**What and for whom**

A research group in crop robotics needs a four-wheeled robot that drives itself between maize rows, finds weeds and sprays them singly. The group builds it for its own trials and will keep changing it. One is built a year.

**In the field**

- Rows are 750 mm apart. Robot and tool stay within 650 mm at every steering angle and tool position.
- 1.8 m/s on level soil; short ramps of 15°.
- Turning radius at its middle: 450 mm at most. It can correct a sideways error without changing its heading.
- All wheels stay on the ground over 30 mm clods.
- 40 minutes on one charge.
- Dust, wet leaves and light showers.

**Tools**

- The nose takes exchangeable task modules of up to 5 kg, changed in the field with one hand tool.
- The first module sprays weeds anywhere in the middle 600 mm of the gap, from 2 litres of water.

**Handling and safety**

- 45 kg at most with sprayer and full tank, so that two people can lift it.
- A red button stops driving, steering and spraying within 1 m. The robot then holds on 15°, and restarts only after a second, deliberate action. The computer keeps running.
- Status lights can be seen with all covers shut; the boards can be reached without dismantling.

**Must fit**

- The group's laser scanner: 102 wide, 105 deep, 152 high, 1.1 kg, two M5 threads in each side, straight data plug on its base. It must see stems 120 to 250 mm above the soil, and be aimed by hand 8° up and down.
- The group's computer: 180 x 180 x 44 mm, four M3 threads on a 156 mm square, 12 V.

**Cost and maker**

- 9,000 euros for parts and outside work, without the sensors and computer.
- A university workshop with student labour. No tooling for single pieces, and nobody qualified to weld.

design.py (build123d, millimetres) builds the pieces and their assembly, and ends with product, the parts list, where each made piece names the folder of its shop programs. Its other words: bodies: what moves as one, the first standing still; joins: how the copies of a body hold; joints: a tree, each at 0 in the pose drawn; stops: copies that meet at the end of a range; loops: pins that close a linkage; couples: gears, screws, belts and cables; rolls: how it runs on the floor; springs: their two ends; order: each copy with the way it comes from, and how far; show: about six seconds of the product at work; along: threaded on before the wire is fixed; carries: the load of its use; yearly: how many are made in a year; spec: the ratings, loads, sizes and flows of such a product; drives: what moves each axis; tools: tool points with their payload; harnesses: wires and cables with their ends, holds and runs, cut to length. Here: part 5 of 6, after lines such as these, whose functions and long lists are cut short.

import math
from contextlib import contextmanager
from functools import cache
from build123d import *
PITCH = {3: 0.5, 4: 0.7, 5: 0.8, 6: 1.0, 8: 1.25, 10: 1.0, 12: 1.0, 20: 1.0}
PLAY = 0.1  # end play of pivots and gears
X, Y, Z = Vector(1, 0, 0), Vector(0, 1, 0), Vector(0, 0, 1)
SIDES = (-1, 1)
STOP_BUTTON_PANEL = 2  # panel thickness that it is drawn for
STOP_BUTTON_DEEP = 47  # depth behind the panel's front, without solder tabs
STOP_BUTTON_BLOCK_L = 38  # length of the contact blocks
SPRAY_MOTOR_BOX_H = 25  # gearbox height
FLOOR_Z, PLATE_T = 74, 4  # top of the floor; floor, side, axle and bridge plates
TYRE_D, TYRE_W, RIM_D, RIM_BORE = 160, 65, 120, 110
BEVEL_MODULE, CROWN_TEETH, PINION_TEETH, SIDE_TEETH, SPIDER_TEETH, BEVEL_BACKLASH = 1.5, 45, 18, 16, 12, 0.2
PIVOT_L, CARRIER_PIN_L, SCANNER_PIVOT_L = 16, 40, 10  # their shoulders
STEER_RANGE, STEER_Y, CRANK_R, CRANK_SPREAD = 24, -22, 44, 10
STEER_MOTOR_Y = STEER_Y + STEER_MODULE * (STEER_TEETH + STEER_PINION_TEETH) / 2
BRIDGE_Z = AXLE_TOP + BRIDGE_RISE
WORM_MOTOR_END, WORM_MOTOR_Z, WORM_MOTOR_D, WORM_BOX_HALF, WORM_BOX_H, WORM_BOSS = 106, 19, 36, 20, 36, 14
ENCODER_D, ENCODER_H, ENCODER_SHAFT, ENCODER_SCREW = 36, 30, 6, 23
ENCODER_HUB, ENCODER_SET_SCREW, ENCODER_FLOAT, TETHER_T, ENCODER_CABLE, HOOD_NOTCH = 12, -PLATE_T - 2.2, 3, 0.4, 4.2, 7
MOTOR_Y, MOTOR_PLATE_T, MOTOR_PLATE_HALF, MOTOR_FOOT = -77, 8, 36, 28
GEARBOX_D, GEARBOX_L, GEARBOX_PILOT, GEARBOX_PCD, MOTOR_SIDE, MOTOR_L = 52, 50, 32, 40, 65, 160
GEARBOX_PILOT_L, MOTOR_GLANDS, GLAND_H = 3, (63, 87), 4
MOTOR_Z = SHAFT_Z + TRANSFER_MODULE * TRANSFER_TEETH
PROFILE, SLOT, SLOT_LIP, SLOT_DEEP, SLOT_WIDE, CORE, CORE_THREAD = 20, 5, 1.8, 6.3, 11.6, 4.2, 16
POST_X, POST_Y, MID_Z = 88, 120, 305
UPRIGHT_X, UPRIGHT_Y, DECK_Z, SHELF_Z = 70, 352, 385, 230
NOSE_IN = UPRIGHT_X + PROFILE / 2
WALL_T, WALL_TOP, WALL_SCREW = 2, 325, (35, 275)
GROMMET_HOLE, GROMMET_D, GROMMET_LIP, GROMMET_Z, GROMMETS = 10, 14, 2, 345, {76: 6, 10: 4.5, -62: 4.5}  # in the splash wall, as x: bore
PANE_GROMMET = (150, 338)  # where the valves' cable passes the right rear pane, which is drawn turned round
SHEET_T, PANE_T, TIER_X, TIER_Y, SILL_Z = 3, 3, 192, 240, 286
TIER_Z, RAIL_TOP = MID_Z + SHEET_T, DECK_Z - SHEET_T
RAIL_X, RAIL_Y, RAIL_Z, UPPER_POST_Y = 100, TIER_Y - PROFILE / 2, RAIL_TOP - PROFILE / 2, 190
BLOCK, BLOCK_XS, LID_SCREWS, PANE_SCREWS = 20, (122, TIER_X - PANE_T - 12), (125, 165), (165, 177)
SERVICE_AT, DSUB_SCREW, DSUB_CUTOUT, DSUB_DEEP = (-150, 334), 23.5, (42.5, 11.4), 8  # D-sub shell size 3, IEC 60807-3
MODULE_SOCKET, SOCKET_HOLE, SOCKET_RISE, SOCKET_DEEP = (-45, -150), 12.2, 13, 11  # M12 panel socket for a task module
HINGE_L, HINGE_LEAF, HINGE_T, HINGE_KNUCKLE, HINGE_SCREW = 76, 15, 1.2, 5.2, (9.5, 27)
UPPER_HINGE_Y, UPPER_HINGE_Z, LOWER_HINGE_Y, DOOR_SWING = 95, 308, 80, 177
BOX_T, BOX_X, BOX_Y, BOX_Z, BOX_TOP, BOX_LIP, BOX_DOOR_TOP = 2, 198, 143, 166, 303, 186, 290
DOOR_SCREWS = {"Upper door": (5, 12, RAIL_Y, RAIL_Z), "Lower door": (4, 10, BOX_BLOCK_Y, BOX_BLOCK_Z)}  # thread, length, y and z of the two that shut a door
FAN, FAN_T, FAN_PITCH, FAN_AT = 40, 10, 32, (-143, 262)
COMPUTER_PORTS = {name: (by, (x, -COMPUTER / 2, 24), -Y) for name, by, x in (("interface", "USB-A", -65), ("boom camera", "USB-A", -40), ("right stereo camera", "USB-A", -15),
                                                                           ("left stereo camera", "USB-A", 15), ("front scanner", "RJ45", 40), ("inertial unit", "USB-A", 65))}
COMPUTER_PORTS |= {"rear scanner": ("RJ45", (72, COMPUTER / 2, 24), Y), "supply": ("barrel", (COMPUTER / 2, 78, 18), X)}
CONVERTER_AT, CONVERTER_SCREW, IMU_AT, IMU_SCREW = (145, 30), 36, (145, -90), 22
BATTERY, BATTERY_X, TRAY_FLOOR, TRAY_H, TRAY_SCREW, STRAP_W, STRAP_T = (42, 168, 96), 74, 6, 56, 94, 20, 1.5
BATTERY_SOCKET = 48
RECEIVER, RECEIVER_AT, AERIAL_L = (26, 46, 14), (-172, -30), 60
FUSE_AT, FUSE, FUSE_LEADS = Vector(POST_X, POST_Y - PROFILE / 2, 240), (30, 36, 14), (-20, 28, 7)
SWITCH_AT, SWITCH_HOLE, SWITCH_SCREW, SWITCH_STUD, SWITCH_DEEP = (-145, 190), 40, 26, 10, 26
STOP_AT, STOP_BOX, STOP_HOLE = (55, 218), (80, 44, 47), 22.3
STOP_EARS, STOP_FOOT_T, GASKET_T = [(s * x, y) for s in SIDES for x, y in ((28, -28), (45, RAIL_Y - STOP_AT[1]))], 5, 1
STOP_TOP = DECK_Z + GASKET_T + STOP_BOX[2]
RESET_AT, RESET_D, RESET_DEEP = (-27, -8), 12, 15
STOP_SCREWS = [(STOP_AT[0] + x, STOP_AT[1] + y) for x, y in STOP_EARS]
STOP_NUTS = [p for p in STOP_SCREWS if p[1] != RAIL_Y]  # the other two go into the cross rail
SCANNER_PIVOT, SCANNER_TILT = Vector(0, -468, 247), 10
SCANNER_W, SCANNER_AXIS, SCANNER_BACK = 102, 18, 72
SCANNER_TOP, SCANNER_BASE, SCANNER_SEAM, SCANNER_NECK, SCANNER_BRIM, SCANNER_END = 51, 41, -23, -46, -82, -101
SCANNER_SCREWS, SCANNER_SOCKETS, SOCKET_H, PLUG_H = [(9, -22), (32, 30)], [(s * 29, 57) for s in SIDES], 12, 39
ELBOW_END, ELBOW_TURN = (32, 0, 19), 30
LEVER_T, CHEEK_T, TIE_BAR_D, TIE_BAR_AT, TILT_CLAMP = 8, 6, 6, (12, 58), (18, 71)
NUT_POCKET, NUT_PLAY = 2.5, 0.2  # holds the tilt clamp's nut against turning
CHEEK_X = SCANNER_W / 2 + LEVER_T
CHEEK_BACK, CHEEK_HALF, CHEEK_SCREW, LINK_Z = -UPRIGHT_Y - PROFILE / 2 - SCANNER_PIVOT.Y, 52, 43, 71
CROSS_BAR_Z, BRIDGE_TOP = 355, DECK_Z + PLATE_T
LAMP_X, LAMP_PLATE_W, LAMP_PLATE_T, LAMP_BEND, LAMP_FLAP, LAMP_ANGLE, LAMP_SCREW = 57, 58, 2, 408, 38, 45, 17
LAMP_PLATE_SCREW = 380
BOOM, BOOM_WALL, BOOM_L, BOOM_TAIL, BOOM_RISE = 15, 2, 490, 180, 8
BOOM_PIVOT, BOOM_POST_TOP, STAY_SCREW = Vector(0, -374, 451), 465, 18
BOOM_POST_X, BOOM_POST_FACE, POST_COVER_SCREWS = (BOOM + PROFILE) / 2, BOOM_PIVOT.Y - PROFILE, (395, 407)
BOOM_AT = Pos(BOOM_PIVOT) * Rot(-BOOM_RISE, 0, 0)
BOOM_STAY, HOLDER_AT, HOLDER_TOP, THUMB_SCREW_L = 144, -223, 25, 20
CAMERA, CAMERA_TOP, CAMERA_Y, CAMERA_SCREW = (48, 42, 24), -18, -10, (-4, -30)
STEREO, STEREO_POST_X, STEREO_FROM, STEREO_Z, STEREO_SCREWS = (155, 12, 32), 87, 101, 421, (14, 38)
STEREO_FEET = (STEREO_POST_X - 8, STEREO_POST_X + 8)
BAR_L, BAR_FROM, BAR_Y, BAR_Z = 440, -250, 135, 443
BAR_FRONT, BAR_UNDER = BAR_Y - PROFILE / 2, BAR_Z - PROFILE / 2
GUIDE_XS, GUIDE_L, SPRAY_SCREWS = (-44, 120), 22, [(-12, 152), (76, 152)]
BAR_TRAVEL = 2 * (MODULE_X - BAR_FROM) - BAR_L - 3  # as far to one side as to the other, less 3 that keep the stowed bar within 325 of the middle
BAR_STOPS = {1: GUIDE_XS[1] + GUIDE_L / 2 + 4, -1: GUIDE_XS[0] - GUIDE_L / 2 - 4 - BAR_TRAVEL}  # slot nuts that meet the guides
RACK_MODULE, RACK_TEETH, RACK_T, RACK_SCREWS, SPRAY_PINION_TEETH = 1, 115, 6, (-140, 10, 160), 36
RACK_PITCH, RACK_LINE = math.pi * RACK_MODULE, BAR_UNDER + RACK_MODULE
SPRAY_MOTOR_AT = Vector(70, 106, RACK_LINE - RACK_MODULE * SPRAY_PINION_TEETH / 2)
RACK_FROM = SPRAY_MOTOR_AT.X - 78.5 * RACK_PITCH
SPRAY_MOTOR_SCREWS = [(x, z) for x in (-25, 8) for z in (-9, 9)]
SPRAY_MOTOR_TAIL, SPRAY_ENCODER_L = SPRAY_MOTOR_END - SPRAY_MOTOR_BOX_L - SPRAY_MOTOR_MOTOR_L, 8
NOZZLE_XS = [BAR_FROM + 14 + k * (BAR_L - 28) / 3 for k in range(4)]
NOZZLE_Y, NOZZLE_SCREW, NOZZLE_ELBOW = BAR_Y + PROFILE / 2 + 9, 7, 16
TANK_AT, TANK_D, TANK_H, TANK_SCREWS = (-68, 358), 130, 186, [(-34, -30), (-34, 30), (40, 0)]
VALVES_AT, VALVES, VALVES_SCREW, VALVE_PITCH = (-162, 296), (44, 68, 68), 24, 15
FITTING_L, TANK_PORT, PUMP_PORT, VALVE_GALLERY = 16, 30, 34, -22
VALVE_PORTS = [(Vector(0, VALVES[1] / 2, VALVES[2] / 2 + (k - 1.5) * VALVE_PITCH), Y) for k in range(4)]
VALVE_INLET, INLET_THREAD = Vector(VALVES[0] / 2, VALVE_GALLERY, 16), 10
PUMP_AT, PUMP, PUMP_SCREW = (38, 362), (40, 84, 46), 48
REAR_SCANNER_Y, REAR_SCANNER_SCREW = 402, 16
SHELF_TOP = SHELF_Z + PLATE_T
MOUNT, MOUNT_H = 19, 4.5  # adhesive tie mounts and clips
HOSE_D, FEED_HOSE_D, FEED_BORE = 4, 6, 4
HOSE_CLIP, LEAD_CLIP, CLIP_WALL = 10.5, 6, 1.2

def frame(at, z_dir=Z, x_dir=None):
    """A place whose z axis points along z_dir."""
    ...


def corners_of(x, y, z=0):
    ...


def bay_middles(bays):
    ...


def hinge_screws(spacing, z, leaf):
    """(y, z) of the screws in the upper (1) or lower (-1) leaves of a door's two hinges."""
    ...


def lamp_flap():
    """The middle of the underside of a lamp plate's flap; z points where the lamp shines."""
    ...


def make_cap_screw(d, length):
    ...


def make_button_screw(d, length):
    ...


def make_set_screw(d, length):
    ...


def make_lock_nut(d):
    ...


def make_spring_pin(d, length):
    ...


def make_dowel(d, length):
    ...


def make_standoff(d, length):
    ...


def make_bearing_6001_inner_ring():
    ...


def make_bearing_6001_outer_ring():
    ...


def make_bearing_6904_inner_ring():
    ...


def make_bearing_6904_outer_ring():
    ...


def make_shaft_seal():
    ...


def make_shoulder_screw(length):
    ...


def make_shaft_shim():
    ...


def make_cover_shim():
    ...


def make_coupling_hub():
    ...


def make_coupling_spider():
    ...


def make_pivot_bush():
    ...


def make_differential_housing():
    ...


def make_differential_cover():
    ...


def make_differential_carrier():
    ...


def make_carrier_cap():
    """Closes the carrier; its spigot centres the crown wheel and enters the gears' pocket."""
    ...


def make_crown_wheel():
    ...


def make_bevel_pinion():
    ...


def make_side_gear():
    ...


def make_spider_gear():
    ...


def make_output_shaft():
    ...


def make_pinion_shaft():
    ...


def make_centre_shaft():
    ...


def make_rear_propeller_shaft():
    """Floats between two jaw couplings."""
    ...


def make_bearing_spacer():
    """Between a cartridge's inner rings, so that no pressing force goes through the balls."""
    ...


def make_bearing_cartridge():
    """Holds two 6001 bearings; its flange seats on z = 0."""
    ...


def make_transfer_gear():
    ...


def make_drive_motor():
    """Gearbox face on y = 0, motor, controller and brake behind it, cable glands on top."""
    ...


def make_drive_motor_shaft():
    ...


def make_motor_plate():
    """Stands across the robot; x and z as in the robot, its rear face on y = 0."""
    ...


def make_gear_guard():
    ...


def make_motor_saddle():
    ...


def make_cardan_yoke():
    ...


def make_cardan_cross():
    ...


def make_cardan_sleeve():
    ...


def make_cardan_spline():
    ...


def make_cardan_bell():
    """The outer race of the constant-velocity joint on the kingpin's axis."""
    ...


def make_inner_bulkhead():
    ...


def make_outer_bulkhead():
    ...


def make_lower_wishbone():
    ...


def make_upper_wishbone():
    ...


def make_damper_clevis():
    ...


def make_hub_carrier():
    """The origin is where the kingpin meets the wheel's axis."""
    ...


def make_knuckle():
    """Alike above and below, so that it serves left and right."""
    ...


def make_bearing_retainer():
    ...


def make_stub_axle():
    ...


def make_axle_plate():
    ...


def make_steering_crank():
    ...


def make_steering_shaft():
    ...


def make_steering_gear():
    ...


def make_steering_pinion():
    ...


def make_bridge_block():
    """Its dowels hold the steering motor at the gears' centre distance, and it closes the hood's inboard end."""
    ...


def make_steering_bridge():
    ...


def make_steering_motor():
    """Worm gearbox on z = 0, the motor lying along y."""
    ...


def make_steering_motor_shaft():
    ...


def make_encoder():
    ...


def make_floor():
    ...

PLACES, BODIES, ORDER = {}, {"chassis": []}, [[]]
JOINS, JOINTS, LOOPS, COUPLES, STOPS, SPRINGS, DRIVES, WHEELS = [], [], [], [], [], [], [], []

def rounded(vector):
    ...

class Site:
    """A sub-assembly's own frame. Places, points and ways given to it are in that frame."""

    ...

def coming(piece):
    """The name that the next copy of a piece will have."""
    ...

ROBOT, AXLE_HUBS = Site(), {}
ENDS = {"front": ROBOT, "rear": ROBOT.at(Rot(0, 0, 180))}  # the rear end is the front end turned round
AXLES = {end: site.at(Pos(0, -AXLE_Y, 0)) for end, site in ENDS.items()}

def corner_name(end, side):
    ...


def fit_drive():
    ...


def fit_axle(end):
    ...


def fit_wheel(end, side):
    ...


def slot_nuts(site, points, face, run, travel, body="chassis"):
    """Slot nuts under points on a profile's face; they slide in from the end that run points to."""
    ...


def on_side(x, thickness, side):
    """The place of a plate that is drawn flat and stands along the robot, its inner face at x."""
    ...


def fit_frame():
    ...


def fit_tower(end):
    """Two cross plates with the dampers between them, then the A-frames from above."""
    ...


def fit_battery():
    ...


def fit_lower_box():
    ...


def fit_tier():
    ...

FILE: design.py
def fit_deck():
    with ROBOT.aside("deck frame"):
        for s in SIDES:
            ROBOT.put("Cross rail", frame((PANE_T - TIER_X, s * RAIL_Y, RAIL_Z), X), Y * s)
            if s < 0:
                ROBOT.step([ROBOT.copy("Deck rail", frame((i * RAIL_X, PROFILE - TIER_Y, RAIL_Z), Y, Z)) for i in SIDES], Y)
                ROBOT.wide_screws(5, 35, [(i * RAIL_X, -TIER_Y, RAIL_Z) for i in SIDES], -Y)
            else:
                wall = ROBOT.at(frame((0, TIER_Y + WALL_T, 0), -Y))
                wall.put("Splash wall", way=-Z)
                wall.screws("Button screw M5x35", [(i * RAIL_X, RAIL_Z) for i in SIDES], -Z)
                wall.step([wall.copy(f"Grommet {bore}", Pos(x, GROMMET_Z)) for x, bore in GROMMETS.items()], -Z, 10)
                slot_nuts(ROBOT, [(*p, RAIL_TOP) for p in STOP_SCREWS if p not in STOP_NUTS], Z, X, TIER_X)
            for i in SIDES:
                slot_nuts(ROBOT, [(i * x, s * RAIL_Y, RAIL_TOP) for x in LID_SCREWS + (STAY_SCREW, *STEREO_FEET) * (s < 0)], Z, X * i, TIER_X)
                slot_nuts(ROBOT, [(i * x, s * TIER_Y, RAIL_Z) for x in PANE_SCREWS], Y * s, X * i, 40)
    wire_module_socket()
    with ROBOT.aside("deck"):
        deck = ROBOT.put("Deck", Pos(0, 0, RAIL_TOP))
        ROBOT.clinch_nuts(4, [(*p, RAIL_TOP) for p in STOP_NUTS + SPRAY_SCREWS], -Z, deck)
        ROBOT.put("Module socket", Pos(*MODULE_SOCKET, DECK_Z))
        ROBOT.screws("Panel nut", [(*MODULE_SOCKET, RAIL_TOP)], -Z)
    ROBOT.screws("Button screw M5x35", corners_of(RAIL_X, UPPER_POST_Y, DECK_Z))
    ROBOT.put("Stop gasket", Pos(*STOP_AT, DECK_Z))
    wire_stop()
    stop = ROBOT.at(Pos(*STOP_AT, STOP_TOP))
    with stop.aside("stop button"):
        stop.put("Stop box", Pos(0, 0, -STOP_BOX[2]))
        stop.unit({"Stop button body": "chassis", "Stop button head": "chassis"})  # the head latches 5 mm down; drawn released
        stop.put("Stop button nut", way=-Z, travel=50)
        stop.put("Reset button", Pos(*RESET_AT))
        stop.screws("Panel nut", [(*RESET_AT, -STOP_BUTTON_PANEL)], -Z, beyond=40)
        stop.put("Stop button contacts", Rot(0, 0, 90), -Z, 50)
    ROBOT.screws("Button screw M4x14", [(*p, DECK_Z + GASKET_T + STOP_FOOT_T) for p in STOP_SCREWS])
    for i, s, _ in corners_of(1, 1):
        standing = lambda y, t: frame((0, s * y + (i + s) / 2 * t, 0), Y * -i, X * i)
        if i < 0 and s < 0:
            socket = ROBOT.at(frame((SERVICE_AT[0], -TIER_Y - PANE_T, SERVICE_AT[1]), -Y))
            with ROBOT.aside("socket pane", -Y, 30):
                ROBOT.put("Socket pane", standing(TIER_Y, PANE_T))
                socket.put("Service socket")
                socket.screws("Button screw M3x10", [(j * DSUB_SCREW, 0, 1) for j in SIDES])
                socket.screws("Lock nut M3", [(j * DSUB_SCREW, 0, -PANE_T) for j in SIDES], -Z)
            harness("Service socket", [wire for wire in NODE_WIRES if "CAN" in wire[0]] + [("GND", "AWG24 black", 0.1)], power("J14"), 285,
                    (-160, -62, 265), (-168, -80, 310), (-176, -115, 345), (-178, -175, 348), (-158, -212, 340), end_on("Service socket-1", (0, 0, -DSUB_DEEP), -Z, site=socket), cover="twisted")
        else:
            ROBOT.put("End pane" if i > 0 else "Valve pane", standing(TIER_Y, PANE_T), Z, 80)
        ROBOT.put("Pane clamp", standing(TIER_Y + PANE_T, WALL_T), Y * s, 20)
        ROBOT.screws("Button screw M4x10", [(i * x, s * (TIER_Y + PANE_T + WALL_T), RAIL_Z) for x in PANE_SCREWS], Y * s)
        ROBOT.screws("Tapping screw 2.9x9.5", [(i * x, s * (TIER_Y + PANE_T), TIER_Z + BLOCK / 2) for x in BLOCK_XS], Y * s)
        if i < 0 < s:
            ROBOT.put("Grommet 6", standing(TIER_Y, PANE_T) * Pos(*PANE_GROMMET), Y, 10)


def fit_lids():
    switch = ROBOT.at(Pos(*SWITCH_AT, DECK_Z))
    with ROBOT.aside("right lid", Z, 50):
        ROBOT.put("Right lid", Pos(0, 0, RAIL_TOP) * Rot(0, 0, 180))
        switch.unit({"Main switch": "chassis", "Main switch key": "chassis"}, travel=45)  # the key turns a quarter; drawn switched on
        switch.screws("Cap screw M4x16", [(s * SWITCH_SCREW, 0, 5) for s in SIDES])
        switch.screws("Lock nut M4", [(s * SWITCH_SCREW, 0, -PANE_T) for s in SIDES], -Z)
    ROBOT.put("Left lid", Pos(0, 0, RAIL_TOP))
    ROBOT.screws("Button screw M4x8", [p for x in LID_SCREWS for p in corners_of(x, RAIL_Y, DECK_Z)])


def fit_door(name, piece, side, face, spacing, hinge_z):
    out, pin = X * side, (side * (face + HINGE_KNUCKLE / 2 + PLAY), spacing, hinge_z)
    with ROBOT.aside(name, out):
        ROBOT.put(piece, on_side(face - PANE_T, PANE_T, side), body=name)
        for j in SIDES:
            ROBOT.unit({"Hinge fixed leaf": "chassis", "Hinge moving leaf": name}, frame((side * face, j * spacing, hinge_z), out, Z), out)
        ROBOT.screws("Button screw M3x10", [(side * (face + HINGE_T), y, z) for y, z in hinge_screws(spacing, hinge_z, 1)], out, name)
        ROBOT.screws("Lock nut M3", [(side * (face - PANE_T), y, z) for y, z in hinge_screws(spacing, hinge_z, 1)], -out, name)
    ROBOT.screws("Button screw M3x6", [(side * (face + HINGE_T), y, z) for y, z in hinge_screws(spacing, hinge_z, -1)], out)
    d, length, y, z = DOOR_SCREWS[piece]
    undone = {f"{name} screw {k}": round(360 * length / PITCH[d]) for k in (1, 2)}
    for j, (screw, turns) in zip(SIDES, undone.items()):
        ROBOT.screws(f"Button screw M{d}x{length}", [(side * face, j * y, z)], out, screw)
        ROBOT.joint(screw, "chassis", (side * face, j * y, z), out, "screw", pitch=PITCH[d], range=[0, turns], comes_out=True)
    ROBOT.joint(name, "chassis", pin, Y * side, range=[0, DOOR_SWING], after=undone, holds_by="hand")  # open, it hangs down


def fit_doors():
    for s, hand in zip(SIDES, ("right", "left")):
        fit_door(f"{hand} door", "Upper door", s, TIER_X, UPPER_HINGE_Y, UPPER_HINGE_Z)
    fit_door("lower door", "Lower door", -1, BOX_X, LOWER_HINGE_Y, BOX_LIP)


def fit_scanner():
    site, tilt = ROBOT.at(Pos(SCANNER_PIVOT)), "scanner tilt"
    levers, links, clamps = {}, {}, {}
    with site.aside("scanner", -Y):
        site.unit({f"Scanner {part}": tilt for part in ("case", "base", "hood", "display")})
        for s, hand in zip(SIDES, ("Right", "Left")):
            levers[s] = site.put(f"{hand} scanner lever", Pos(s * SCANNER_W / 2, 0, 0), X * s, body=tilt)
            site.melt_in(5, (s * CHEEK_X, 0, 0), X * s, levers[s], tilt)
            site.screws("Button screw M5x12", [(s * (CHEEK_X - 3), y, z) for y, z in SCANNER_SCREWS], X * s, tilt)
        site.put("Scanner tie bar", frame((-SCANNER_W / 2, *TIE_BAR_AT), X), -Y, body=tilt)
        for s, hand in zip(SIDES, ("Right", "Left")):
            site.screws("Button screw M3x12", [(s * (CHEEK_X - 3), *TIE_BAR_AT)], X * s, tilt)
            site.put(f"{hand} cheek", way=X * s)
            site.put("Scanner pivot screw", frame((s * CHEEK_X, 0, 0), X * s), X * s, 22, tilt)
    site.screws("Washer screw M4x12", [(s * UPRIGHT_X, CHEEK_BACK - 6, j * CHEEK_SCREW) for s in SIDES for j in SIDES], -Y)
    for s, hand in zip(SIDES, ("Right", "Left")):
        links[s] = site.put(f"{hand} tilt link", way=X * s)
        site.screws("Washer screw M4x12", [(s * UPRIGHT_X, CHEEK_BACK - 6, LINK_Z)], -Y)
        site.screws("Lock nut M4", [(s * (SCANNER_W / 2 + NUT_POCKET), *TILT_CLAMP)], X * -s, tilt)
        clamps[s] = site.put("Thumb screw", frame((s * (CHEEK_X + CHEEK_T - THUMB_SCREW_L), *TILT_CLAMP), X * s), X * s, 22, tilt)
    for piece, at in zip(("Scanner supply plug", "Scanner plug"), SCANNER_SOCKETS):
        site.put(piece, Pos(*at, SCANNER_TOP + SOCKET_H) * Rot(0, 0, ELBOW_TURN), travel=15, body=tilt)
    site.joint(tilt, "chassis", (0, 0, 0), X, range=[-SCANNER_TILT, SCANNER_TILT], holds_by=[links[-1], levers[-1]])
    STOPS.extend({"joint": tilt, "at": s * SCANNER_TILT, "between": [clamps[-1], links[-1]]} for s in SIDES)


def fit_bridge():
    slot_nuts(ROBOT.at(Pos(SCANNER_PIVOT)), [(s * UPRIGHT_X, CHEEK_BACK, z) for s in SIDES for z in (-CHEEK_SCREW, CHEEK_SCREW, LINK_Z)], -Y, Z, 200)
    ROBOT.put("Cross bar", frame((PROFILE / 2 - UPRIGHT_X, -UPRIGHT_Y, CROSS_BAR_Z), X), -Y)
    for s in SIDES:
        ROBOT.wide_screws(5, 35, [(s * NOSE_IN, -UPRIGHT_Y, CROSS_BAR_Z)], X * s)
    with ROBOT.aside("bridge"):
        ROBOT.put("Bridge plate", Pos(0, 0, DECK_Z))
        ROBOT.step([ROBOT.copy("Boom post", Pos(s * BOOM_POST_X, BOOM_PIVOT.Y, BRIDGE_TOP)) for s in SIDES])
        ROBOT.screws("Button screw M5x16", [(s * BOOM_POST_X, BOOM_PIVOT.Y + y, DECK_Z) for s in SIDES for y in bay_middles(2)], -Z)
        points = [Vector(s * BOOM_POST_X, BOOM_POST_FACE, z) for s in SIDES for z in POST_COVER_SCREWS]
        slot_nuts(ROBOT, points, -Y, Z, 80)
        ROBOT.step([ROBOT.copy("Post cover", frame((s * BOOM_POST_X, BOOM_POST_FACE, 0), -Y)) for s in SIDES], -Y)
        ROBOT.screws("Button screw M4x8", [p - Y * WALL_T for p in points], -Y)
    ROBOT.at(BOOM_AT).melt_in(4, (0, BOOM_STAY, -BOOM / 2), Z, ROBOT.put("Boom stay"))
    ROBOT.screws("Cap screw M4x16", [(s * STAY_SCREW, -RAIL_Y, BRIDGE_TOP + PLATE_T) for s in SIDES])
    for s, hand in zip(SIDES, ("Right", "Left")):
        plate = ROBOT.at(Pos(s * LAMP_X, 0, BRIDGE_TOP))
        with ROBOT.aside(f"{hand.lower()} lamp"):
            plate.at(lamp_flap()).clinch_nuts(3, [(i * LAMP_SCREW, 0, -LAMP_PLATE_T) for i in SIDES], -Z, plate.put("Lamp plate"))
            plate.at(lamp_flap()).unit({"Lamp": "chassis", "Lamp lens": "chassis"})
            plate.at(lamp_flap()).screws("Button screw M3x8", [(i * LAMP_SCREW, 0, 4) for i in SIDES])
        ROBOT.screws("Button screw M5x16", [(s * UPRIGHT_X, -UPRIGHT_Y, BRIDGE_TOP + LAMP_PLATE_T)])
        plate.screws("Button screw M4x8", [(0, -LAMP_PLATE_SCREW, LAMP_PLATE_T)])


def fit_cameras():
    boom = ROBOT.at(BOOM_AT)
    holder = boom.at(Pos(0, HOLDER_AT, 0))
    tube = boom.put("Boom")
    boom.screws("Cap screw M6x65", [(-BOOM / 2 - PROFILE, 0, 0)], -X)
    boom.screws("Lock nut M6", [(BOOM / 2 + PROFILE, 0, 0)], X)
    boom.screws("Cap screw M4x20", [(0, BOOM_STAY, BOOM / 2)])
    with holder.aside("boom camera", -Y, 120):
        holder.melt_in(4, (0, -4, HOLDER_TOP), Z, holder.put("Camera holder"))
        holder.put("Boom camera", way=-Z)
        for s in SIDES:
            holder.screws("Button screw M3x8", [(s * (CAMERA[0] / 2 + 4), *CAMERA_SCREW)], X * s)
    holder.put("Thumb screw", Pos(0, -4, BOOM / 2), travel=22)  # clamps the holder anywhere along the boom; drawn as set
    boom.put("Boom plug", way=-Y, press=tube)
    for s, hand in zip(SIDES, ("Right", "Left")):
        camera = ROBOT.at(Pos(s * STEREO_FROM, 7 - RAIL_Y, STEREO_Z) * Rot(0, 90 - 90 * s, 0))
        with ROBOT.aside(f"{hand.lower()} stereo camera"):
            ROBOT.put(f"{hand} stereo post", Pos(s * STEREO_POST_X, -RAIL_Y, DECK_Z))
            camera.unit({"Stereo camera": "chassis", "Stereo glass": "chassis"}, way=-Y)
            camera.screws("Button screw M3x10", [(x, 5, 0) for x in STEREO_SCREWS], Y)
        ROBOT.screws("Cap screw M4x12", [(s * x, -RAIL_Y, DECK_Z + PLATE_T) for x in STEREO_FEET])


def fit_tail():
    valves = ROBOT.at(Pos(*VALVES_AT, TIER_Z))
    valves.put("Valve block")
    for at, way in VALVE_PORTS:
        valves.put("Hose fitting", frame(at, way), way, 10)
    valves.put("Inlet fitting", frame(VALVE_INLET, X), X, 10)
    ROBOT.screws("Button screw M4x10", [(VALVES_AT[0], VALVES_AT[1] + s * VALVES_SCREW, MID_Z) for s in SIDES], -Z)
    with ROBOT.aside("tail"):
        ROBOT.put("Tail shelf", Pos(0, 0, SHELF_Z))
        ROBOT.put("Rear scanner", Pos(0, REAR_SCANNER_Y, SHELF_Z), -Z)
        ROBOT.screws("Button screw M3x8", [(0, REAR_SCANNER_Y + s * REAR_SCANNER_SCREW, SHELF_TOP) for s in SIDES])
        ROBOT.put("Pump", Pos(*PUMP_AT, SHELF_TOP))
        ROBOT.screws("Cap screw M4x8", [(PUMP_AT[0], PUMP_AT[1] + s * PUMP_SCREW, SHELF_TOP + SHEET_T) for s in SIDES])
    ROBOT.screws("Button screw M5x16", [(s * UPRIGHT_X, UPRIGHT_Y, SHELF_TOP) for s in SIDES])
    ROBOT.unit({"Tank": "chassis", "Tank cap": "chassis"}, Pos(*TANK_AT, SHELF_TOP))
    for x, y in TANK_SCREWS:
        ROBOT.screws("Button screw M5x12", [(TANK_AT[0] + x, TANK_AT[1] + y, SHELF_Z)], -Z)

def fit_spray_bar():
    bar, rotor, motor = "spray bar", "spray motor", ROBOT.at(frame(SPRAY_MOTOR_AT, Y))
    with ROBOT.aside("spray module"):
        carrier = ROBOT.put("Spray frame")
        drive = motor.unit({"Spray motor gearbox": "chassis", "Spray motor shaft": rotor, **{f"Spray motor {part}": "chassis" for part in ("motor", "tags", "encoder")}}, way=-Z)[:2]
        motor.screws("Button screw M3x8", [(x, y, 4) for x, y in SPRAY_MOTOR_SCREWS])
        pinion = motor.put("Spray pinion", travel=20, body=rotor, glue=drive[1])
        ROBOT.put("Spray bar", frame((BAR_FROM, BAR_Y, BAR_Z), X), X, BAR_L, bar)
        for s, x in BAR_STOPS.items():
            STOPS.append({"joint": bar, "at": BAR_TRAVEL * (s < 0), "between": [coming("Slot nut"), carrier]})
            slot_nuts(ROBOT, [(x, BAR_Y, BAR_UNDER)], -Z, X * s, BAR_TRAVEL, bar)
            ROBOT.screws("Cap screw M4x5", [(x, BAR_Y, BAR_UNDER)], -Z, bar)
        slot_nuts(ROBOT, [(x, BAR_FRONT, BAR_Z) for x in RACK_SCREWS], -Y, X, BAR_L, bar)
        rack = ROBOT.put("Rack", Pos(RACK_FROM, BAR_FRONT, RACK_LINE), body=bar)
        ROBOT.screws("Washer screw M4x12", [(x, BAR_FRONT - RACK_T, BAR_Z) for x in RACK_SCREWS], -Y, bar)
        slot_nuts(ROBOT, [(x + NOZZLE_SCREW, BAR_FRONT + PROFILE, BAR_Z) for x in NOZZLE_XS], Y, -X, BAR_L, bar)
        for x in NOZZLE_XS:
            block = ROBOT.put("Nozzle block", Pos(x, BAR_FRONT + PROFILE, BAR_Z), Y, body=bar)
            ROBOT.screws("Washer screw M4x12", [(x + NOZZLE_SCREW, BAR_FRONT + PROFILE + 6, BAR_Z)], Y, bar)
            ROBOT.put("Nozzle", Pos(x - 6, NOZZLE_Y, BAR_Z) * Rot(0, 0, 75 * (x != NOZZLE_XS[0])), -Z, 25, bar, glue=block)
    ROBOT.screws("Cap screw M4x10", [(*p, DECK_Z + 5) for p in SPRAY_SCREWS])  # take the same key as the latch screws
    ROBOT.put("Module plug", Pos(*MODULE_SOCKET, DECK_Z + SOCKET_RISE), travel=15)
    ROBOT.joint(bar, "chassis", (GUIDE_XS[0], BAR_Y, BAR_UNDER), X, "slide", range=[0, BAR_TRAVEL])
    motor.joint(rotor, "chassis", (0, 0, 0), Z)
    COUPLES.append({"follows": rotor, "drive": bar, "ratio": 360 / (RACK_PITCH * SPRAY_PINION_TEETH), "between": [pinion, rack]})
    DRIVES.append({"joint": bar, "by": drive, "rated": 15, "peak": 40, "speed": 110})


# ---------------------------------------------------------------- wiring
# Rails, all from the 6S battery (22.2 V, 25.2 V full, 10 Ah) through a 40 A fuse and the main switch to the power board; 20 A rated, 37 A at most:
#   +24V_DRIVE  fuse 30 A, relay K1: the drive motor's built-in controller, 11 A rated and limited to 25 A (Drive power; set by Drive CAN).
#               Peak torque takes 51 A in the windings but 15 A from the pack at stall, and is there up to 0.5 m/s
#   +24V_NODE   fuse 10 A, relay K3, then 4 A for each node: a DRV8871 on each motor board for the two steering motors, 1.5 A rated and 2.9 A at most,
#               and the spray bar's, 0.15 A; MOSFETs on the interface board for the pump, 0.85 A, four valves, 0.1 A each, and two lamps, 0.13 A each
#   +24V_AUX    fuse 7.5 A: the converter, 2.2 A, whose 12 V feed the computer, 3.8 A; the computer's USB feeds three cameras and the inertial unit
#   +24V_FINE   fuse 2.5 A: both scanners, the fan, each node's 5 V module with its encoder or the radio receiver, and RUN
#   RUN         through the stop button and relay K2, which holds itself once the reset button is pressed: the coils of K1 and K3, the drive's enable
#               input, and its brake, 0.42 A (Drive CAN)
# The stop button drops RUN, and it stays off until the reset. Drives and sprayer lose their supply, and the brake closes: 190 N at the tyres stop
# the robot in 0.6 m and hold it on 25 degrees. The power board's controller reads RUN and both switched rails, closes K1 and K3 only after they are
# precharged, refuses to start on a welded contact, and halts the robot when the remote says so or falls silent, or a node reports its supply gone.
# The worm gears hold steering and spray bar without brakes; the bar finds its zero at an end stop.
HARNESSES = []
ETHERNET = {"kind": "blue Cat6", "d": 5.5, "amps": 0.1}
CORE_COLOURS = ("brown", "blue", "white", "black", "grey", "pink", "green", "yellow")
SSI_NETS = ("+5V", "GND", "CLK_P", "CLK_N", "DATA_P", "DATA_N")
NODE_WIRES = [("+24V_NODE", "AWG20 red", 1.5), ("CANH", "AWG24 yellow", 0.1), ("+24V_FINE", "AWG22 violet", 0.1), ("GND", "AWG20 black", 1.6), ("CANL", "AWG24 white", 0.1)]


def plug(board, ref, **more):
    return {"board": board, "ref": ref, "keyed": "label with the socket's name", **more}


def power(ref):
    return plug("Power board-1", ref)


def interface(ref, **more):
    return plug("Interface board-1", ref, **more)


def end_on(copy, at, out, by="lead", site=ROBOT, **more):
    return {"on": copy, "by": by, "at": site.point(at), "out": site.way(Vector(out).normalized()), **more}


def port(name, **more):
    by, at, out = COMPUTER_PORTS[name]
    return end_on("Computer-1", Vector(at) + Z * TIER_Z, out, by, row=rounded(Z.cross(out)), **more)


def put_after(steps, copy, new):
    for k, step in enumerate(steps):
        put_after(step.get("steps", []), copy, new)
        if copy in step.get("put", []):
            return steps.insert(k + 1, new)


def stuck(piece, at, along, up, on, body="chassis"):
    """An adhesive mount or clip, stuck on as soon as its piece is there."""
    mount = ROBOT.copy(piece, frame(at, up, along), body)
    put_after(ORDER[0], on, {"put": [mount], "from": rounded(up), "travel": 60})
    JOINS.append([mount, on, "glue"])
    return mount


def tied(at, along, d, up=Z, on="Mid deck-1", body="chassis"):
    """A cable of diameter d, tied to a mount."""
    return {"tie": stuck("Tie mount", at, along, up, on, body), "at": rounded(Vector(at) + up * (MOUNT_H + d / 2 + 0.2)), "along": rounded(along)}


def clipped(piece, at, along, on="Deck-1"):
    """A bundle in a clip that opens again."""
    d = HOSE_CLIP if piece == "Hose clip" else LEAD_CLIP
    return {"by": stuck(piece, at, along, Z, on), "at": rounded(Vector(at) + Z * (MOUNT_H + d / 2)), "along": rounded(along)}


def pair(net, size, amps, back="GND"):
    return [(net, f"{size} red", amps), (back, f"{size} black", amps)]


def tree(name, ends, holds, runs, **contents):
    HARNESSES.append({"name": name, "after": ORDER[0][-1]["put"][0], "ends": ends, "holds": holds, "runs": runs, **contents})


def harness(name, contents, a, *way, cover=None):
    """From one end to another. contents: a ready-made cable, or (net, wire, amps) for pins 1, 2 and so on. way: free lengths, points and holds, then the far end."""
    holds, via = {}, ["a"]
    for item in way[:-1]:
        if isinstance(item, dict):
            holds[f"tie {len(holds) + 1}"], item = item, f"tie {len(holds) + 1}"
        via.append(item)
    if isinstance(contents, dict):
        contents = {"cables": [{**contents, "from": "a", "to": "b"}]}
    else:
        contents = {"wires": [[net, f"a.{pin}", f"b.{pin}", wire, amps] for pin, (net, wire, amps) in enumerate(contents, 1)]}
    tree(name, {"a": a, "b": way[-1]}, holds, [{"via": [*via, "b"], **({"cover": cover} if cover else {})}], **contents)


def usb(amps):
    return {"kind": "black USB cable", "d": 3.5, "amps": amps}


def cable(kind, d, amps, *nets):
    return {"kind": f"{len(nets)}x{kind} cable", "d": d, "cores": [[net, str(pin), str(pin), colour, amps] for pin, (net, colour) in enumerate(zip(nets, CORE_COLOURS), 1)]}


def supply_cable(amps, minus=2):
    """minus: the pin of 0 V at the scanner's end, which is 3 in an A-coded M12 plug."""
    return {"kind": "2x0.25 black cable", "d": 3.8, "cores": [["+24V_FINE", "1", "1", "brown", amps], ["GND", str(minus), "2", "blue", amps]]}


def node_wires(k):
    """From the power board's fuse k to a node."""
    (net, *supply), *others = NODE_WIRES
    return [(f"NODE{k}>{net}", *supply), *others]


def bus_cable(k, amps):
    """Three supply cores and a twisted pair."""
    return cable("0.5 violet bus", 5.6, amps, *(net for net, _, _ in node_wires(k)))


def encoder_cable():
    """Three twisted pairs; the drain wire of their screen is on pin 7."""
    return cable("0.14 screened", ENCODER_CABLE, 0.05, *SSI_NETS, "GND")


def wire_chassis():
    front, rear, spray = (f"Motor board-{k}" for k in (1, 2, 3))
    motor = ROBOT.at(Pos(0, MOTOR_Y, MOTOR_Z + MOTOR_SIDE / 2 + GLAND_H))
    harness("Drive power", pair("+24V_DRIVE", "AWG12 silicone", 25)[::-1], power("J2"), 182, (-172, 0, 230), (-168, 2, 274), (-100, 8, 287), tied((-58, 10, MID_Z), X, 10, -Z), 128, (-10, 10, 272),
            end_on("Drive motor-1", (0, MOTOR_GLANDS[1], 0), Z, site=motor, row=[0, 1, 0]))
    harness("Drive CAN", cable("0.25 violet bus", 4.6, 0.45, "CANH", "CANL", "GND", "RUN", "BRAKE"), power("J8"), 128, (-140, -28, 262), (-125, -14, 284), (-95, -12, 288),
            tied((-58, -14, MID_Z), X, 4.6, -Z), 130, (-10, -14, 272), end_on("Drive motor-1", (0, MOTOR_GLANDS[0], 0), Z, site=motor))
    harness("Front node", node_wires(1), power("J4"), 180, (-148, -88, 265), (-146, -95, 310), (-143, -105, 350), (-142, -126, 360), plug(front, "J1"), cover="twisted")
    harness("Rear node", bus_cable(2, 1.6), power("J5"), 270, (-146, 92, 265), (-130, 104, 310), (-112, 135, 345), (-70, 175, 355), (-42, 203, 360), plug(rear, "J1"))
    harness("Spray node", bus_cable(3, 0.25), power("J6"), 375, (-156, 98, 245), (-142, 114, 310), (-110, 148, 335), (-50, 150, 366), (30, 198, 362), plug(spray, "J1"))
    harness("Interface node", node_wires(4), power("J7"), 175, (-146, 70, 265), (-144, 78, 310), (-142, 75, 348), (-142, 58, 360), interface("J1"), cover="twisted")
    leads, encoders, height = {}, {}, BRIDGE_Z + PLATE_T + WORM_MOTOR_Z
    for k, (end, site) in enumerate(AXLES.items(), 1):
        leads[end] = end_on(f"Steering motor-{k}", (0, STEER_MOTOR_Y + WORM_MOTOR_END, height), Y, site=site)
        out, notch = Vector(-1, 1, 0).normalized(), Vector(-WORM_BOX_HALF - HOOD_NOTCH / 2, 47, BRIDGE_Z + PLATE_T + ENCODER_CABLE / 2 + 0.2)
        can = Vector(0, 92, height) + Vector(-5, 0, -2).normalized() * (WORM_MOTOR_D + ENCODER_CABLE + 0.4) / 2
        way = {"tie": f"Steering motor-{k}", "at": site.point(can), "along": site.way(Y)}, 108, *(site.point(p) for p in (notch + Y * 8, notch - Y * 6, (-24, 10, height - 7)))
        encoders[end] = *way, end_on(f"Encoder-{k}", Vector(0, STEER_Y, height) + out * ENCODER_D / 2, out, site=site)
    winding = pair("MOTOR_A", "AWG20", 1.5, "MOTOR_B")
    harness("Front steering motor", winding, plug(front, "J2"), 150, (-120, -176, 348), (-85, -158, 340), (-62, -148, 306), tied((-55, -112, MID_Z), Y, 4, -Z), 135, (-35, -72, 275), (-4, -74, 238), leads["front"])
    harness("Rear steering motor", winding, plug(rear, "J2"), 110, (-18, 165, 348), (-10, 144, 310), tied((-8, 106, MID_Z), Y, 4, -Z), 115, (-2, 70, 275), (0, 74, 240), leads["rear"])
    harness("Front encoder", encoder_cable(), plug(front, "J3", fitted_in_place=True), 290, (-150, -188, 360), (-100, -168, 352), (-50, -150, 310), (-38, -124, 270), (-24, -110, 240), *encoders["front"])
    harness("Rear encoder", encoder_cable(), plug(rear, "J3", fitted_in_place=True), 290, (-40, 158, 362), (10, 140, 338), (26, 138, 295), (27, 118, 265), (23, 110, 240), *encoders["rear"])
    harness("Converter supply", cable("0.75 grey", 5.4, 2.2, "+24V_AUX", "GND"), power("J9"), 295, (-156, -96, 245), (-128, -108, 308), (-100, -145, 322), (-60, -190, 318), tied((0, -205, TIER_Z), X, 5.4), 210,
            (70, -172, 316), (112, -135, 316), tied((116, -70, TIER_Z), Y, 5.4), 75, end_on("Converter-1", (CONVERTER_AT[0] - 22, CONVERTER_AT[1] - 30, TIER_Z + 12), -Y))
    harness("Computer supply", pair("+12V", "AWG18", 3.8), end_on("Converter-1", (CONVERTER_AT[0] + 22, CONVERTER_AT[1] + 30, TIER_Z + 12), Y), 90, (162, 92, 322), (140, 92, 325), port("supply"))
    harness("Inertial unit", usb(0.1), end_on("Inertial unit-1", (IMU_AT[0], IMU_AT[1] - 16, TIER_Z + 13), -Y, "micro USB", row=[1, 0, 0]), 150, (134, -158, 324), (105, -168, 328), (74, -152, 331), port("inertial unit"))
    harness("Interface USB", usb(0.1), interface("J2", exit=[0, -1, 0]), 240, (-165, -55, 360), (-128, -98, 356), (-112, -138, 345), (-88, -152, 334), (-67, -136, 332), port("interface"))
    harness("Radio receiver", [*pair("+5V", "AWG26", 0.05), ("RADIO", "AWG26 white", 0.01)], power("J13"), 85, (-150, 22, 190),
            end_on("Radio receiver-1", (RECEIVER_AT[0], RECEIVER_AT[1] + RECEIVER[1] / 2, BOX_Z + BOX_T + RECEIVER[2] / 2), Y))
    harness("Fan", pair("+24V_FINE", "AWG26", 0.05), power("J12"), 80, (-138, -100, 210), (-150, -128, 222), end_on("Fan-1", (FAN_AT[0] - 10, BOX_T + PANE_T + FAN_T / 2 - BOX_Y, FAN_AT[1] - FAN / 2), -Z))


def wire_module_socket():
    nets = (*SSI_NETS, "MOTOR_A", "MOTOR_B")
    pins = [f"input.{k}" for k in range(1, 7)] + ["bridge.1", "bridge.2"]
    ends = {"bridge": plug("Motor board-3", "J2"), "input": plug("Motor board-3", "J3"), "socket": end_on("Module socket-1", (*MODULE_SOCKET, DECK_Z - SOCKET_DEEP), -Z, pitch=1)}
    runs = [["bridge", 86, (52, 160, 362), "fork"], ["input", 80, (24, 150, 360), "fork"], {"via": ["fork", 330, (45, 20, 362), (0, -80, 362), (-36, -130, 354), "socket"], "cover": "twisted"}]
    tree("Module socket", ends, {"fork": {"at": [40, 112, 365], "along": [0, 1, 0]}}, runs,
         wires=[[net, pin, f"socket.{k}", f"AWG22 {colour}", 0.15] for k, (net, pin, colour) in enumerate(zip(nets, pins, CORE_COLOURS), 1)])


def wire_stop():
    """Laid before the stop box goes on; its terminals are wired with the box in hand."""
    x, y = STOP_AT
    ends = {name: end_on("Stop button contacts-1", (x + s * STOP_BUTTON_BLOCK_L / 2, y, STOP_TOP + 8 - STOP_BUTTON_DEEP), X * s, "ferrule") for name, s in zip(("in", "out"), SIDES)}
    ends["reset"] = end_on("Reset button-1", (x + RESET_AT[0], y + RESET_AT[1], STOP_TOP - RESET_DEEP), -Z)
    tree("Stop button", {"board": power("J3"), **ends}, {"fork": {"at": [x - 55, y - 24, 370], "along": [1, 0, 0]}},
         [{"via": ["board", 360, (-164, 100, 225), (-156, 104, 310), (-116, 160, 350), (-60, 185, 368), "fork"], "cover": "twisted"},
          ["fork", 115, (50, 198, 374), (44, 206, 382), (24, 211, 391), "in"],
          ["fork", 125, (78, 190, 372), (85, 209, 388), "out"], ["fork", 110, (46, 188, 374), (36, 203, 384), (28, 205, 402), "reset"]],
         wires=[["+24V_FINE", "board.1", "in.1", "AWG22 violet", 0.6], ["ARMED", "board.2", "out.1", "AWG22 pink", 0.6],
                ["ARMED", "board.3", "reset.1", "AWG22 pink", 0.1], ["RUN", "board.4", "reset.2", "AWG22 blue", 0.1]])


def wire_deck():
    studs = {name: end_on("Main switch-1", (SWITCH_AT[0] + s * SWITCH_STUD, SWITCH_AT[1], DECK_Z - SWITCH_DEEP), -Y, "ring M5", row=[0, 0, -1]) for name, s in zip(("in", "out"), SIDES)}
    socket = end_on("Battery-1", (BATTERY_X, BATTERY_SOCKET, FLOOR_Z + TRAY_FLOOR + BATTERY[2]), Z, "XT90", row=[0, 1, 0])
    fuse = end_on("Fuse holder-1", FUSE_LEADS, -X, site=ROBOT.at(frame(FUSE_AT, -Y)), row=[0, 0, 1], pitch=12)
    tree("Battery", {"battery": socket, "fuse": fuse, "board": power("J1"), **studs},
         {"split": {"at": [BATTERY_X, BATTERY_SOCKET, 224], "along": [0, 0, 1]}, "tie": tied((0, 40, MID_Z), X, 10, -Z),
          "fork": {"at": [-166, 82, 282], "along": [0, 1, 0]}, "switch": {"at": [-152, 138, 340], "along": [0, 1, 0]}},
         [["battery", 28, "split", 124, (58, 43, 278), "tie", 200, (-100, 38, 285), (-150, 46, 285), "fork"], ["split", 108, (64, 56, 252), (46, 88, 267), "fuse"],
          ["board", 88, (-164, 50, 262), "fork"], ["fork", 90, (-168, 112, 306), "switch"], ["switch", 47, "in"], ["switch", 50, "out"]],
         wires=[["GND", "battery.1", "board.1", "AWG10 silicone black", 20],
                *[[net, a, b, "AWG10 silicone red", 20] for net, a, b in (("CELLS", "battery.2", "fuse.1"), ("FUSED", "fuse.2", "in.1"), ("VBAT", "out.1", "board.2"))]])


def wire_sensors():
    boom, straight, angled = ROBOT.at(BOOM_AT), Site(*PLACES["Scanner plug"]), Site(*PLACES["Scanner supply plug"])
    harness("Front scanner data", ETHERNET, end_on("Scanner base-1", (0, 0, PLUG_H), Z, "M12 4", straight, drawn="Scanner plug-1"), 540,
            (4, -412, 402), (-18, -420, 440), (-16, -423, 470), (15, -418, 484), (44, -410, 464), (46, -385, 420), (34, -340, 410), (30, -290, 392), (36, -250, 345), port("front scanner"))
    harness("Front scanner supply", supply_cable(0.45, 3), end_on("Scanner base-1", ELBOW_END, X, "M12 4", angled, drawn="Scanner supply plug-1"), 495,
            (24, -390, 332), (40, -412, 345), (42, -440, 370), (42, -452, 401), (36, -448, 428),
            (28, -426, 442), (36, -395, 440), (44, -340, 420), (44, -280, 380), (10, -245, 350), tied((-45, -215, TIER_Z), X, 3.8), 290, (-76, -180, 326), (-112, -125, 332), (-128, -78, 306), (-152, -68, 245), power("J10"))
    harness("Boom camera", usb(0.3), end_on("Boom camera-1", (0, HOLDER_AT + CAMERA_Y + CAMERA[1] / 2, CAMERA_SCREW[1]), Y, site=boom), 48,
            {"tie": "Boom-1", "at": boom.point((0, HOLDER_AT + 52, -BOOM / 2 - 2)), "along": boom.way(Y)}, 253, (-8, -524, 462), (-48, -490, 441), (-90, -450, 396),
            tied((-NOSE_IN, -UPRIGHT_Y, 372), Y, 3.5, -X, "Front upright-1"), 260, (-74, -284, 346), (-48, -230, 342), port("boom camera"))
    for k, (s, hand) in enumerate(zip(SIDES, ("Right", "Left")), 1):
        harness(f"{hand} stereo camera", usb(0.5), end_on(f"Stereo camera-{k}", (s * (STEREO_FROM + 60), 7 - RAIL_Y, STEREO_Z), Y), 520, (s * 140, -190, 420), (s * 80, -190, 416), (s * 48, -240, 412),
                (s * 24, -300, 406), (s * 16, -326, 378), (s * 15, -295, 346), (s * 15, -240, 340), port(f"{hand.lower()} stereo camera"))
        harness(f"{hand} lamp", pair("+24V_NODE", "AWG22", 0.13, f"LAMP{k}"), end_on(f"Lamp-{k}", (0, -15, 4), -Y, site=ROBOT.at(Pos(s * LAMP_X, 0, BRIDGE_TOP) * lamp_flap())), 92,
                (s * 50, -392, 360), tied((s * 45, -UPRIGHT_Y, CROSS_BAR_Z - PROFILE / 2), Y, 3.2, -Z, "Cross bar-1"), 418 + 28 * s,
                (s * 35 - 30, -300, 326), (s * 3 - 98, -245, 345), (s * 3 - 125, -212, 356), (s * 3 - 162, -160, 368), (s * 3 - 172, -70, 356), interface(f"J{k + 3}"))


def wire_tail():
    scanner, pump, valves = ROBOT.at(Pos(0, REAR_SCANNER_Y - 30, SHELF_Z - 30)), ROBOT.at(Pos(*PUMP_AT, SHELF_TOP)), ROBOT.at(Pos(*VALVES_AT, TIER_Z))
    data, supply, feed = ([(x, TIER_Y + y, GROMMET_Z) for y in (10, -8)] for x in GROMMETS)
    harness("Rear scanner data", ETHERNET, end_on("Rear scanner-1", (12, 0, 0), -Y, site=scanner), 390, (35, 320, 202), (62, 284, 235), (74, 282, 305), *data, (76, 170, 340), port("rear scanner", fitted_in_place=True))
    harness("Rear scanner supply", supply_cable(0.17), end_on("Rear scanner-1", (-12, 0, 0), -Y, site=scanner), 105, tied((52, 314, SHELF_Z), Y, 3.8, -Z, "Tail shelf-1"),
            320, (52, 280, 240), (22, 276, 315), *supply, (-10, 208, 345), (-55, 212, 342), tied((-92, 218, TIER_Z), X, 3.8), 290,
            (-126, 185, 318), (-124, 124, 312), (-168, 80, 225), plug("Power board-1", "J11", fitted_in_place=True))
    harness("Pump", cable("0.34 black", 4, 0.85, "+24V_NODE", "PUMP"), end_on("Pump-1", (-12, -PUMP[1] / 2, 16), -Y, site=pump), 425, (12, 296, 266), (-48, 272, 335), *feed, (-82, 212, 345), (-120, 208, 340),
            tied((-103, 48, TIER_Z), Y, 4), 116, (-107, 8, 335), (-122, -24, 350), interface("J6", fitted_in_place=True))
    harness("Valves", cable("0.34 grey", 5, 0.4, "+24V_NODE", *(f"VALVE{k}" for k in range(1, 5))),
            end_on("Valve block-1", (11, -VALVES[1] / 2, 30), -Y, site=valves), 115, (-151, 225, 336), tied((-175, 160, TIER_Z), Y, 5), 220, (-182, 100, 335), (-165, 20, 360), (-140, -4, 352), interface("J3", fitted_in_place=True))
    hose, feed_hose = {"kind": "green PU hose", "d": HOSE_D}, {"kind": f"green PU hose {FEED_HOSE_D}x{FEED_BORE}", "d": FEED_HOSE_D}  # all four nozzles take 1.5 l/min, at 2.6 bar
    fittings = [end_on(f"Hose fitting-{k}", at + way * FITTING_L, way, "fitting", valves) for k, (at, way) in enumerate(VALVE_PORTS, 1)]
    outlet, inlet = (end_on("Pump-1", (0, s * (PUMP[1] / 2 + 2), PUMP_PORT), Y * s, "fitting", pump) for s in SIDES)
    harness("Suction hose", feed_hose, end_on("Tank-1", (TANK_AT[0], TANK_AT[1] + TANK_D / 2 + 12, SHELF_TOP + TANK_PORT), Y, "fitting"), 185, (-50, 470, 262), (20, 462, 264), inlet)
    harness("Pressure hose", feed_hose, outlet, 210, (22, 280, 280), (-50, 272, 312), end_on("Inlet fitting-1", VALVE_INLET + X * FITTING_L, X, "fitting", valves))
    motor_end = SPRAY_MOTOR_AT + Vector(SPRAY_MOTOR_TAIL - SPRAY_ENCODER_L, -SPRAY_MOTOR_BOX_H / 2, 0)
    harness("Spray motor", cable("0.25 black screened", 5.8, 0.15, *SSI_NETS, "MOTOR_A", "MOTOR_B"), end_on("Module socket-1", ELBOW_END, X, "M12 8", Site(*PLACES["Module plug"]), drawn="Module plug-1"), 170,
            (50, -150, 405), (84, -120, 395), clipped("Cable clip", (88, -70, DECK_Z), Y), 455, (86, 20, 393), (52, 52, 393), (20, 20, 393), (18, -50, 393), (-14, -82, 393), (-46, -50, 393),
            clipped("Cable clip", (-48, 10, DECK_Z), Y), 125, (-42, 80, 408), end_on("Spray motor encoder-1", motor_end, -X))
    for z in (290, 190):  # these hold hoses and lead while the module is on the nose
        stuck("Hose clip", (-NOSE_IN, -UPRIGHT_Y, z - 10), Z, -X, "Front upright-1")
        stuck("Cable clip", (PROFILE - NOSE_IN, -UPRIGHT_Y, z - 25), Z, X, "Front upright-1")
    ends = {f"valve {k}": fitting for k, fitting in enumerate(fittings[:4], 1)}
    ends |= {f"nozzle {k}": end_on(f"Nozzle-{k}", (0, NOZZLE_ELBOW, -9), Y, "fitting", Site(place)) for k, place in enumerate(PLACES["Nozzle"], 1)}
    holds = {"tail": {"at": [-205, 330, 388], "along": [0, 1, 0]}, "rear clip": clipped("Hose clip", (-78, 222, DECK_Z), Y), "middle clip": clipped("Hose clip", (-74, 90, DECK_Z), Y),
             "front clip": clipped("Hose clip", (-70, -40, DECK_Z), Y), "lid clip": clipped("Hose clip", (-128, -40, DECK_Z), Y, "Right lid-1"),
             "bar": tied((-210, BAR_Y, BAR_Z + PROFILE / 2), Y, 10, on="Spray bar-1", body="spray bar"),
             "second": {"at": [-150, 180, 444], "along": [1, 0, 0]}, "third": tied((-30, BAR_Y + PROFILE / 2, BAR_Z), X, 8, Y, "Spray bar-1", "spray bar")}
    runs = [[f"valve {k + 1}", 400 - 30 * k, (-170 - 3 * k, 440, 312 + 11 * k), (-215 + 2 * k, 505 - 14 * k, 308 + 10 * k), (-235, 425, 345 + 3 * k), "tail"] for k in range(4)]
    runs += [["tail", 190, (-160, 280, 396), (-92, 262, 396), "rear clip", 133, "middle clip", 131, "front clip", 330, (-70, -160, 395), (-78, -178, 395), (-99, -190, 395), (-120, -178, 395), (-128, -160, 395), "lid clip", 232, (-150, 20, 410), (-202, 85, 456), "bar"],
             ["bar", 135, (-216, 185, 462), (-234, 206, 448), (-242, 190, 435), "nozzle 1"], ["bar", 95, (-194, 174, 452), "second"], ["second", 41, "nozzle 2"],
             ["second", 135, (-95, 174, 443), "third"], ["third", 53, (-2, 162, 437), "nozzle 3"], ["third", 205, (20, 172, 446), (100, 174, 438), "nozzle 4"]]
    tree("Nozzle hoses", ends, holds, runs, cables=[{**hose, "from": f"valve {k}", "to": f"nozzle {k}"} for k in range(1, 5)])


def driving(distance):
    return {"roll": distance, "drive": round(math.degrees(2 * distance / TYRE_D) * CROWN_TEETH / PINION_TEETH)}


def steering(front, rear):
    return {"front steering": front, "rear steering": rear}


def clods(one, other):
    """Lifts the wheels of each diagonal."""
    return {f"{corner_name(end, s)} suspension": angle for end in ENDS for s, angle in zip(SIDES, (one, other))}


ROBOT.put("Floor", Pos(0, 0, FLOOR_Z - PLATE_T))
fit_drive()
for axle in AXLES:
    fit_axle(axle)
fit_frame()
for axle in AXLES:
    fit_tower(axle)
fit_battery()
fit_lower_box()
fit_tier()
wire_chassis()
fit_deck()
fit_lids()
wire_deck()
fit_bridge()
fit_scanner()
fit_cameras()
wire_sensors()
fit_tail()
fit_spray_bar()
wire_tail()
fit_doors()
for axle in AXLES:
    for hand in SIDES:
        fit_wheel(axle, hand)

if __name__ == "__main__":
    assembly = Compound(children=[
        *[at * make_floor() for at in PLACES["Floor"]],  # Floor
        *[at * make_motor_plate() for at in PLACES["Motor plate"]],  # Motor plate
        *[at * make_bearing_cartridge() for at in PLACES["Bearing cartridge"]],  # Bearing cartridge
        *[at * make_bearing_6001_outer_ring() for at in PLACES["Bearing 6001 outer ring"]],  # Bearing 6001 outer ring
        *[at * make_bearing_6001_inner_ring() for at in PLACES["Bearing 6001 inner ring"]],  # Bearing 6001 inner ring
        *[at * make_cap_screw(4, 12) for at in PLACES["Cap screw M4x12"]],  # Cap screw M4x12
        *[at * make_centre_shaft() for at in PLACES["Centre shaft"]],  # Centre shaft
        *[at * make_drive_motor() for at in PLACES["Drive motor"]],  # Drive motor
        *[at * make_drive_motor_shaft() for at in PLACES["Drive motor shaft"]],  # Drive motor shaft
        *[at * make_button_screw(5, 16) for at in PLACES["Button screw M5x16"]],  # Button screw M5x16
        *[at * make_transfer_gear() for at in PLACES["Transfer gear"]],  # Transfer gear
        *[at * make_spring_pin(4, 24) for at in PLACES["Spring pin 4x24"]],  # Spring pin 4x24
        *[at * make_bearing_spacer() for at in PLACES["Bearing spacer"]],  # Bearing spacer
        *[at * make_coupling_hub() for at in PLACES["Coupling hub"]],  # Coupling hub
        *[at * make_coupling_spider() for at in PLACES["Coupling spider"]],  # Coupling spider
        *[at * make_spring_pin(3, 30) for at in PLACES["Spring pin 3x30"]],  # Spring pin 3x30
        *[at * make_shaft_shim() for at in PLACES["Shaft shim"]],  # Shaft shim
        *[at * make_dowel(4, 12) for at in PLACES["Dowel 4x12"]],  # Dowel 4x12
        *[at * make_spring_pin(3, 16) for at in PLACES["Spring pin 3x16"]],  # Spring pin 3x16
        *[at * make_rear_propeller_shaft() for at in PLACES["Rear propeller shaft"]],  # Rear propeller shaft
        *[at * make_button_screw(5, 12) for at in PLACES["Button screw M5x12"]],  # Button screw M5x12
        *[at * make_motor_saddle() for at in PLACES["Motor saddle"]],  # Motor saddle
        *[at * make_cap_screw(4, 10) for at in PLACES["Cap screw M4x10"]],  # Cap screw M4x10
        *[at * make_gear_guard() for at in PLACES["Gear guard"]],  # Gear guard
        *[at * make_button_screw(4, 8) for at in PLACES["Button screw M4x8"]],  # Button screw M4x8
        *[at * make_differential_housing() for at in PLACES["Differential housing"]],  # Differential housing
        *[at * make_differential_carrier() for at in PLACES["Differential carrier"]],  # Differential carrier
        *[at * make_output_shaft() for at in PLACES["Output shaft"]],  # Output shaft
        *[at * make_dowel(3, 16) for at in PLACES["Dowel 3x16"]],  # Dowel 3x16
        *[at * make_side_gear() for at in PLACES["Side gear"]],  # Side gear
        *[at * make_spider_gear() for at in PLACES["Spider gear"]],  # Spider gear
        *[at * make_dowel(6, 45) for at in PLACES["Dowel 6x45"]],  # Dowel 6x45
        *[at * make_set_screw(4, 4) for at in PLACES["Set screw M4x4"]],  # Set screw M4x4
        *[at * make_crown_wheel() for at in PLACES["Crown wheel"]],  # Crown wheel
        *[at * make_carrier_cap() for at in PLACES["Carrier cap"]],  # Carrier cap
        *[at * make_button_screw(4, 14) for at in PLACES["Button screw M4x14"]],  # Button screw M4x14
        *[at * make_cover_shim() for at in PLACES["Cover shim"]],  # Cover shim
        *[at * make_bearing_6904_outer_ring() for at in PLACES["Bearing 6904 outer ring"]],  # Bearing 6904 outer ring
        *[at * make_bearing_6904_inner_ring() for at in PLACES["Bearing 6904 inner ring"]],  # Bearing 6904 inner ring
        *[at * make_differential_cover() for at in PLACES["Differential cover"]],  # Differential cover
        *[at * make_shaft_seal() for at in PLACES["Shaft seal"]],  # Shaft seal
        *[at * make_inner_bulkhead() for at in PLACES["Inner bulkhead"]],  # Inner bulkhead
        *[at * make_cap_screw(5, 16) for at in PLACES["Cap screw M5x16"]],  # Cap screw M5x16
        *[at * make_pivot_bush() for at in PLACES["Pivot bush"]],  # Pivot bush
        *[at * make_outer_bulkhead() for at in PLACES["Outer bulkhead"]],  # Outer bulkhead
        *[at * make_pinion_shaft() for at in PLACES["Pinion shaft"]],  # Pinion shaft
        *[at * make_bevel_pinion() for at in PLACES["Bevel pinion"]],  # Bevel pinion
        *[at * make_spring_pin(3, 20) for at in PLACES["Spring pin 3x20"]],  # Spring pin 3x20
        *[at * make_cardan_yoke() for at in PLACES["Cardan yoke"]],  # Cardan yoke
        *[at * make_cardan_bell() for at in PLACES["Cardan bell"]],  # Cardan bell
        *[at * make_cardan_cross() for at in PLACES["Cardan cross"]],  # Cardan cross
        *[at * make_cardan_sleeve() for at in PLACES["Cardan sleeve"]],  # Cardan sleeve
        *[at * make_cardan_spline() for at in PLACES["Cardan spline"]],  # Cardan spline
        *[at * make_hub_carrier() for at in PLACES["Hub carrier"]],  # Hub carrier
        *[at * make_knuckle() for at in PLACES["Knuckle"]],  # Knuckle
        *[at * make_bearing_retainer() for at in PLACES["Bearing retainer"]],  # Bearing retainer
        *[at * make_button_screw(3, 8) for at in PLACES["Button screw M3x8"]],  # Button screw M3x8
        *[at * make_stub_axle() for at in PLACES["Stub axle"]],  # Stub axle
        *[at * make_shoulder_screw(PIVOT_L) for at in PLACES["Pivot screw"]],  # Pivot screw
        *[at * make_shoulder_screw(CARRIER_PIN_L) for at in PLACES["Carrier pivot screw"]],  # Carrier pivot screw
        *[at * make_lock_nut(5) for at in PLACES["Lock nut M5"]],  # Lock nut M5
        *[at * make_lower_wishbone() for at in PLACES["Lower wishbone"]],  # Lower wishbone
        *[at * make_upper_wishbone() for at in PLACES["Upper wishbone"]],  # Upper wishbone
        *[at * make_damper_clevis() for at in PLACES["Damper clevis"]],  # Damper clevis
        *[at * make_cap_screw(4, 16) for at in PLACES["Cap screw M4x16"]],  # Cap screw M4x16
        *[at * make_axle_plate() for at in PLACES["Axle plate"]],  # Axle plate
        *[at * make_steering_shaft() for at in PLACES["Steering shaft"]],  # Steering shaft
        *[at * make_steering_crank() for at in PLACES["Steering crank"]],  # Steering crank
        *[at * make_steering_gear() for at in PLACES["Steering gear"]],  # Steering gear
        *[at * make_standoff(4, 40) for at in PLACES["Standoff M4x40"]],  # Standoff M4x40

        *[at * make_bridge_block() for at in PLACES["Bridge block"]],  # Bridge block
        *[at * make_steering_bridge() for at in PLACES["Steering bridge"]],  # Steering bridge
        *[at * make_steering_motor() for at in PLACES["Steering motor"]],  # Steering motor
        *[at * make_steering_motor_shaft() for at in PLACES["Steering motor shaft"]],  # Steering motor shaft
        *[at * make_button_screw(4, 10) for at in PLACES["Button screw M4x10"]],  # Button screw M4x10
        *[at * make_steering_pinion() for at in PLACES["Steering pinion"]],  # Steering pinion
        *[at * make_encoder() for at in PLACES["Encoder"]],  # Encoder
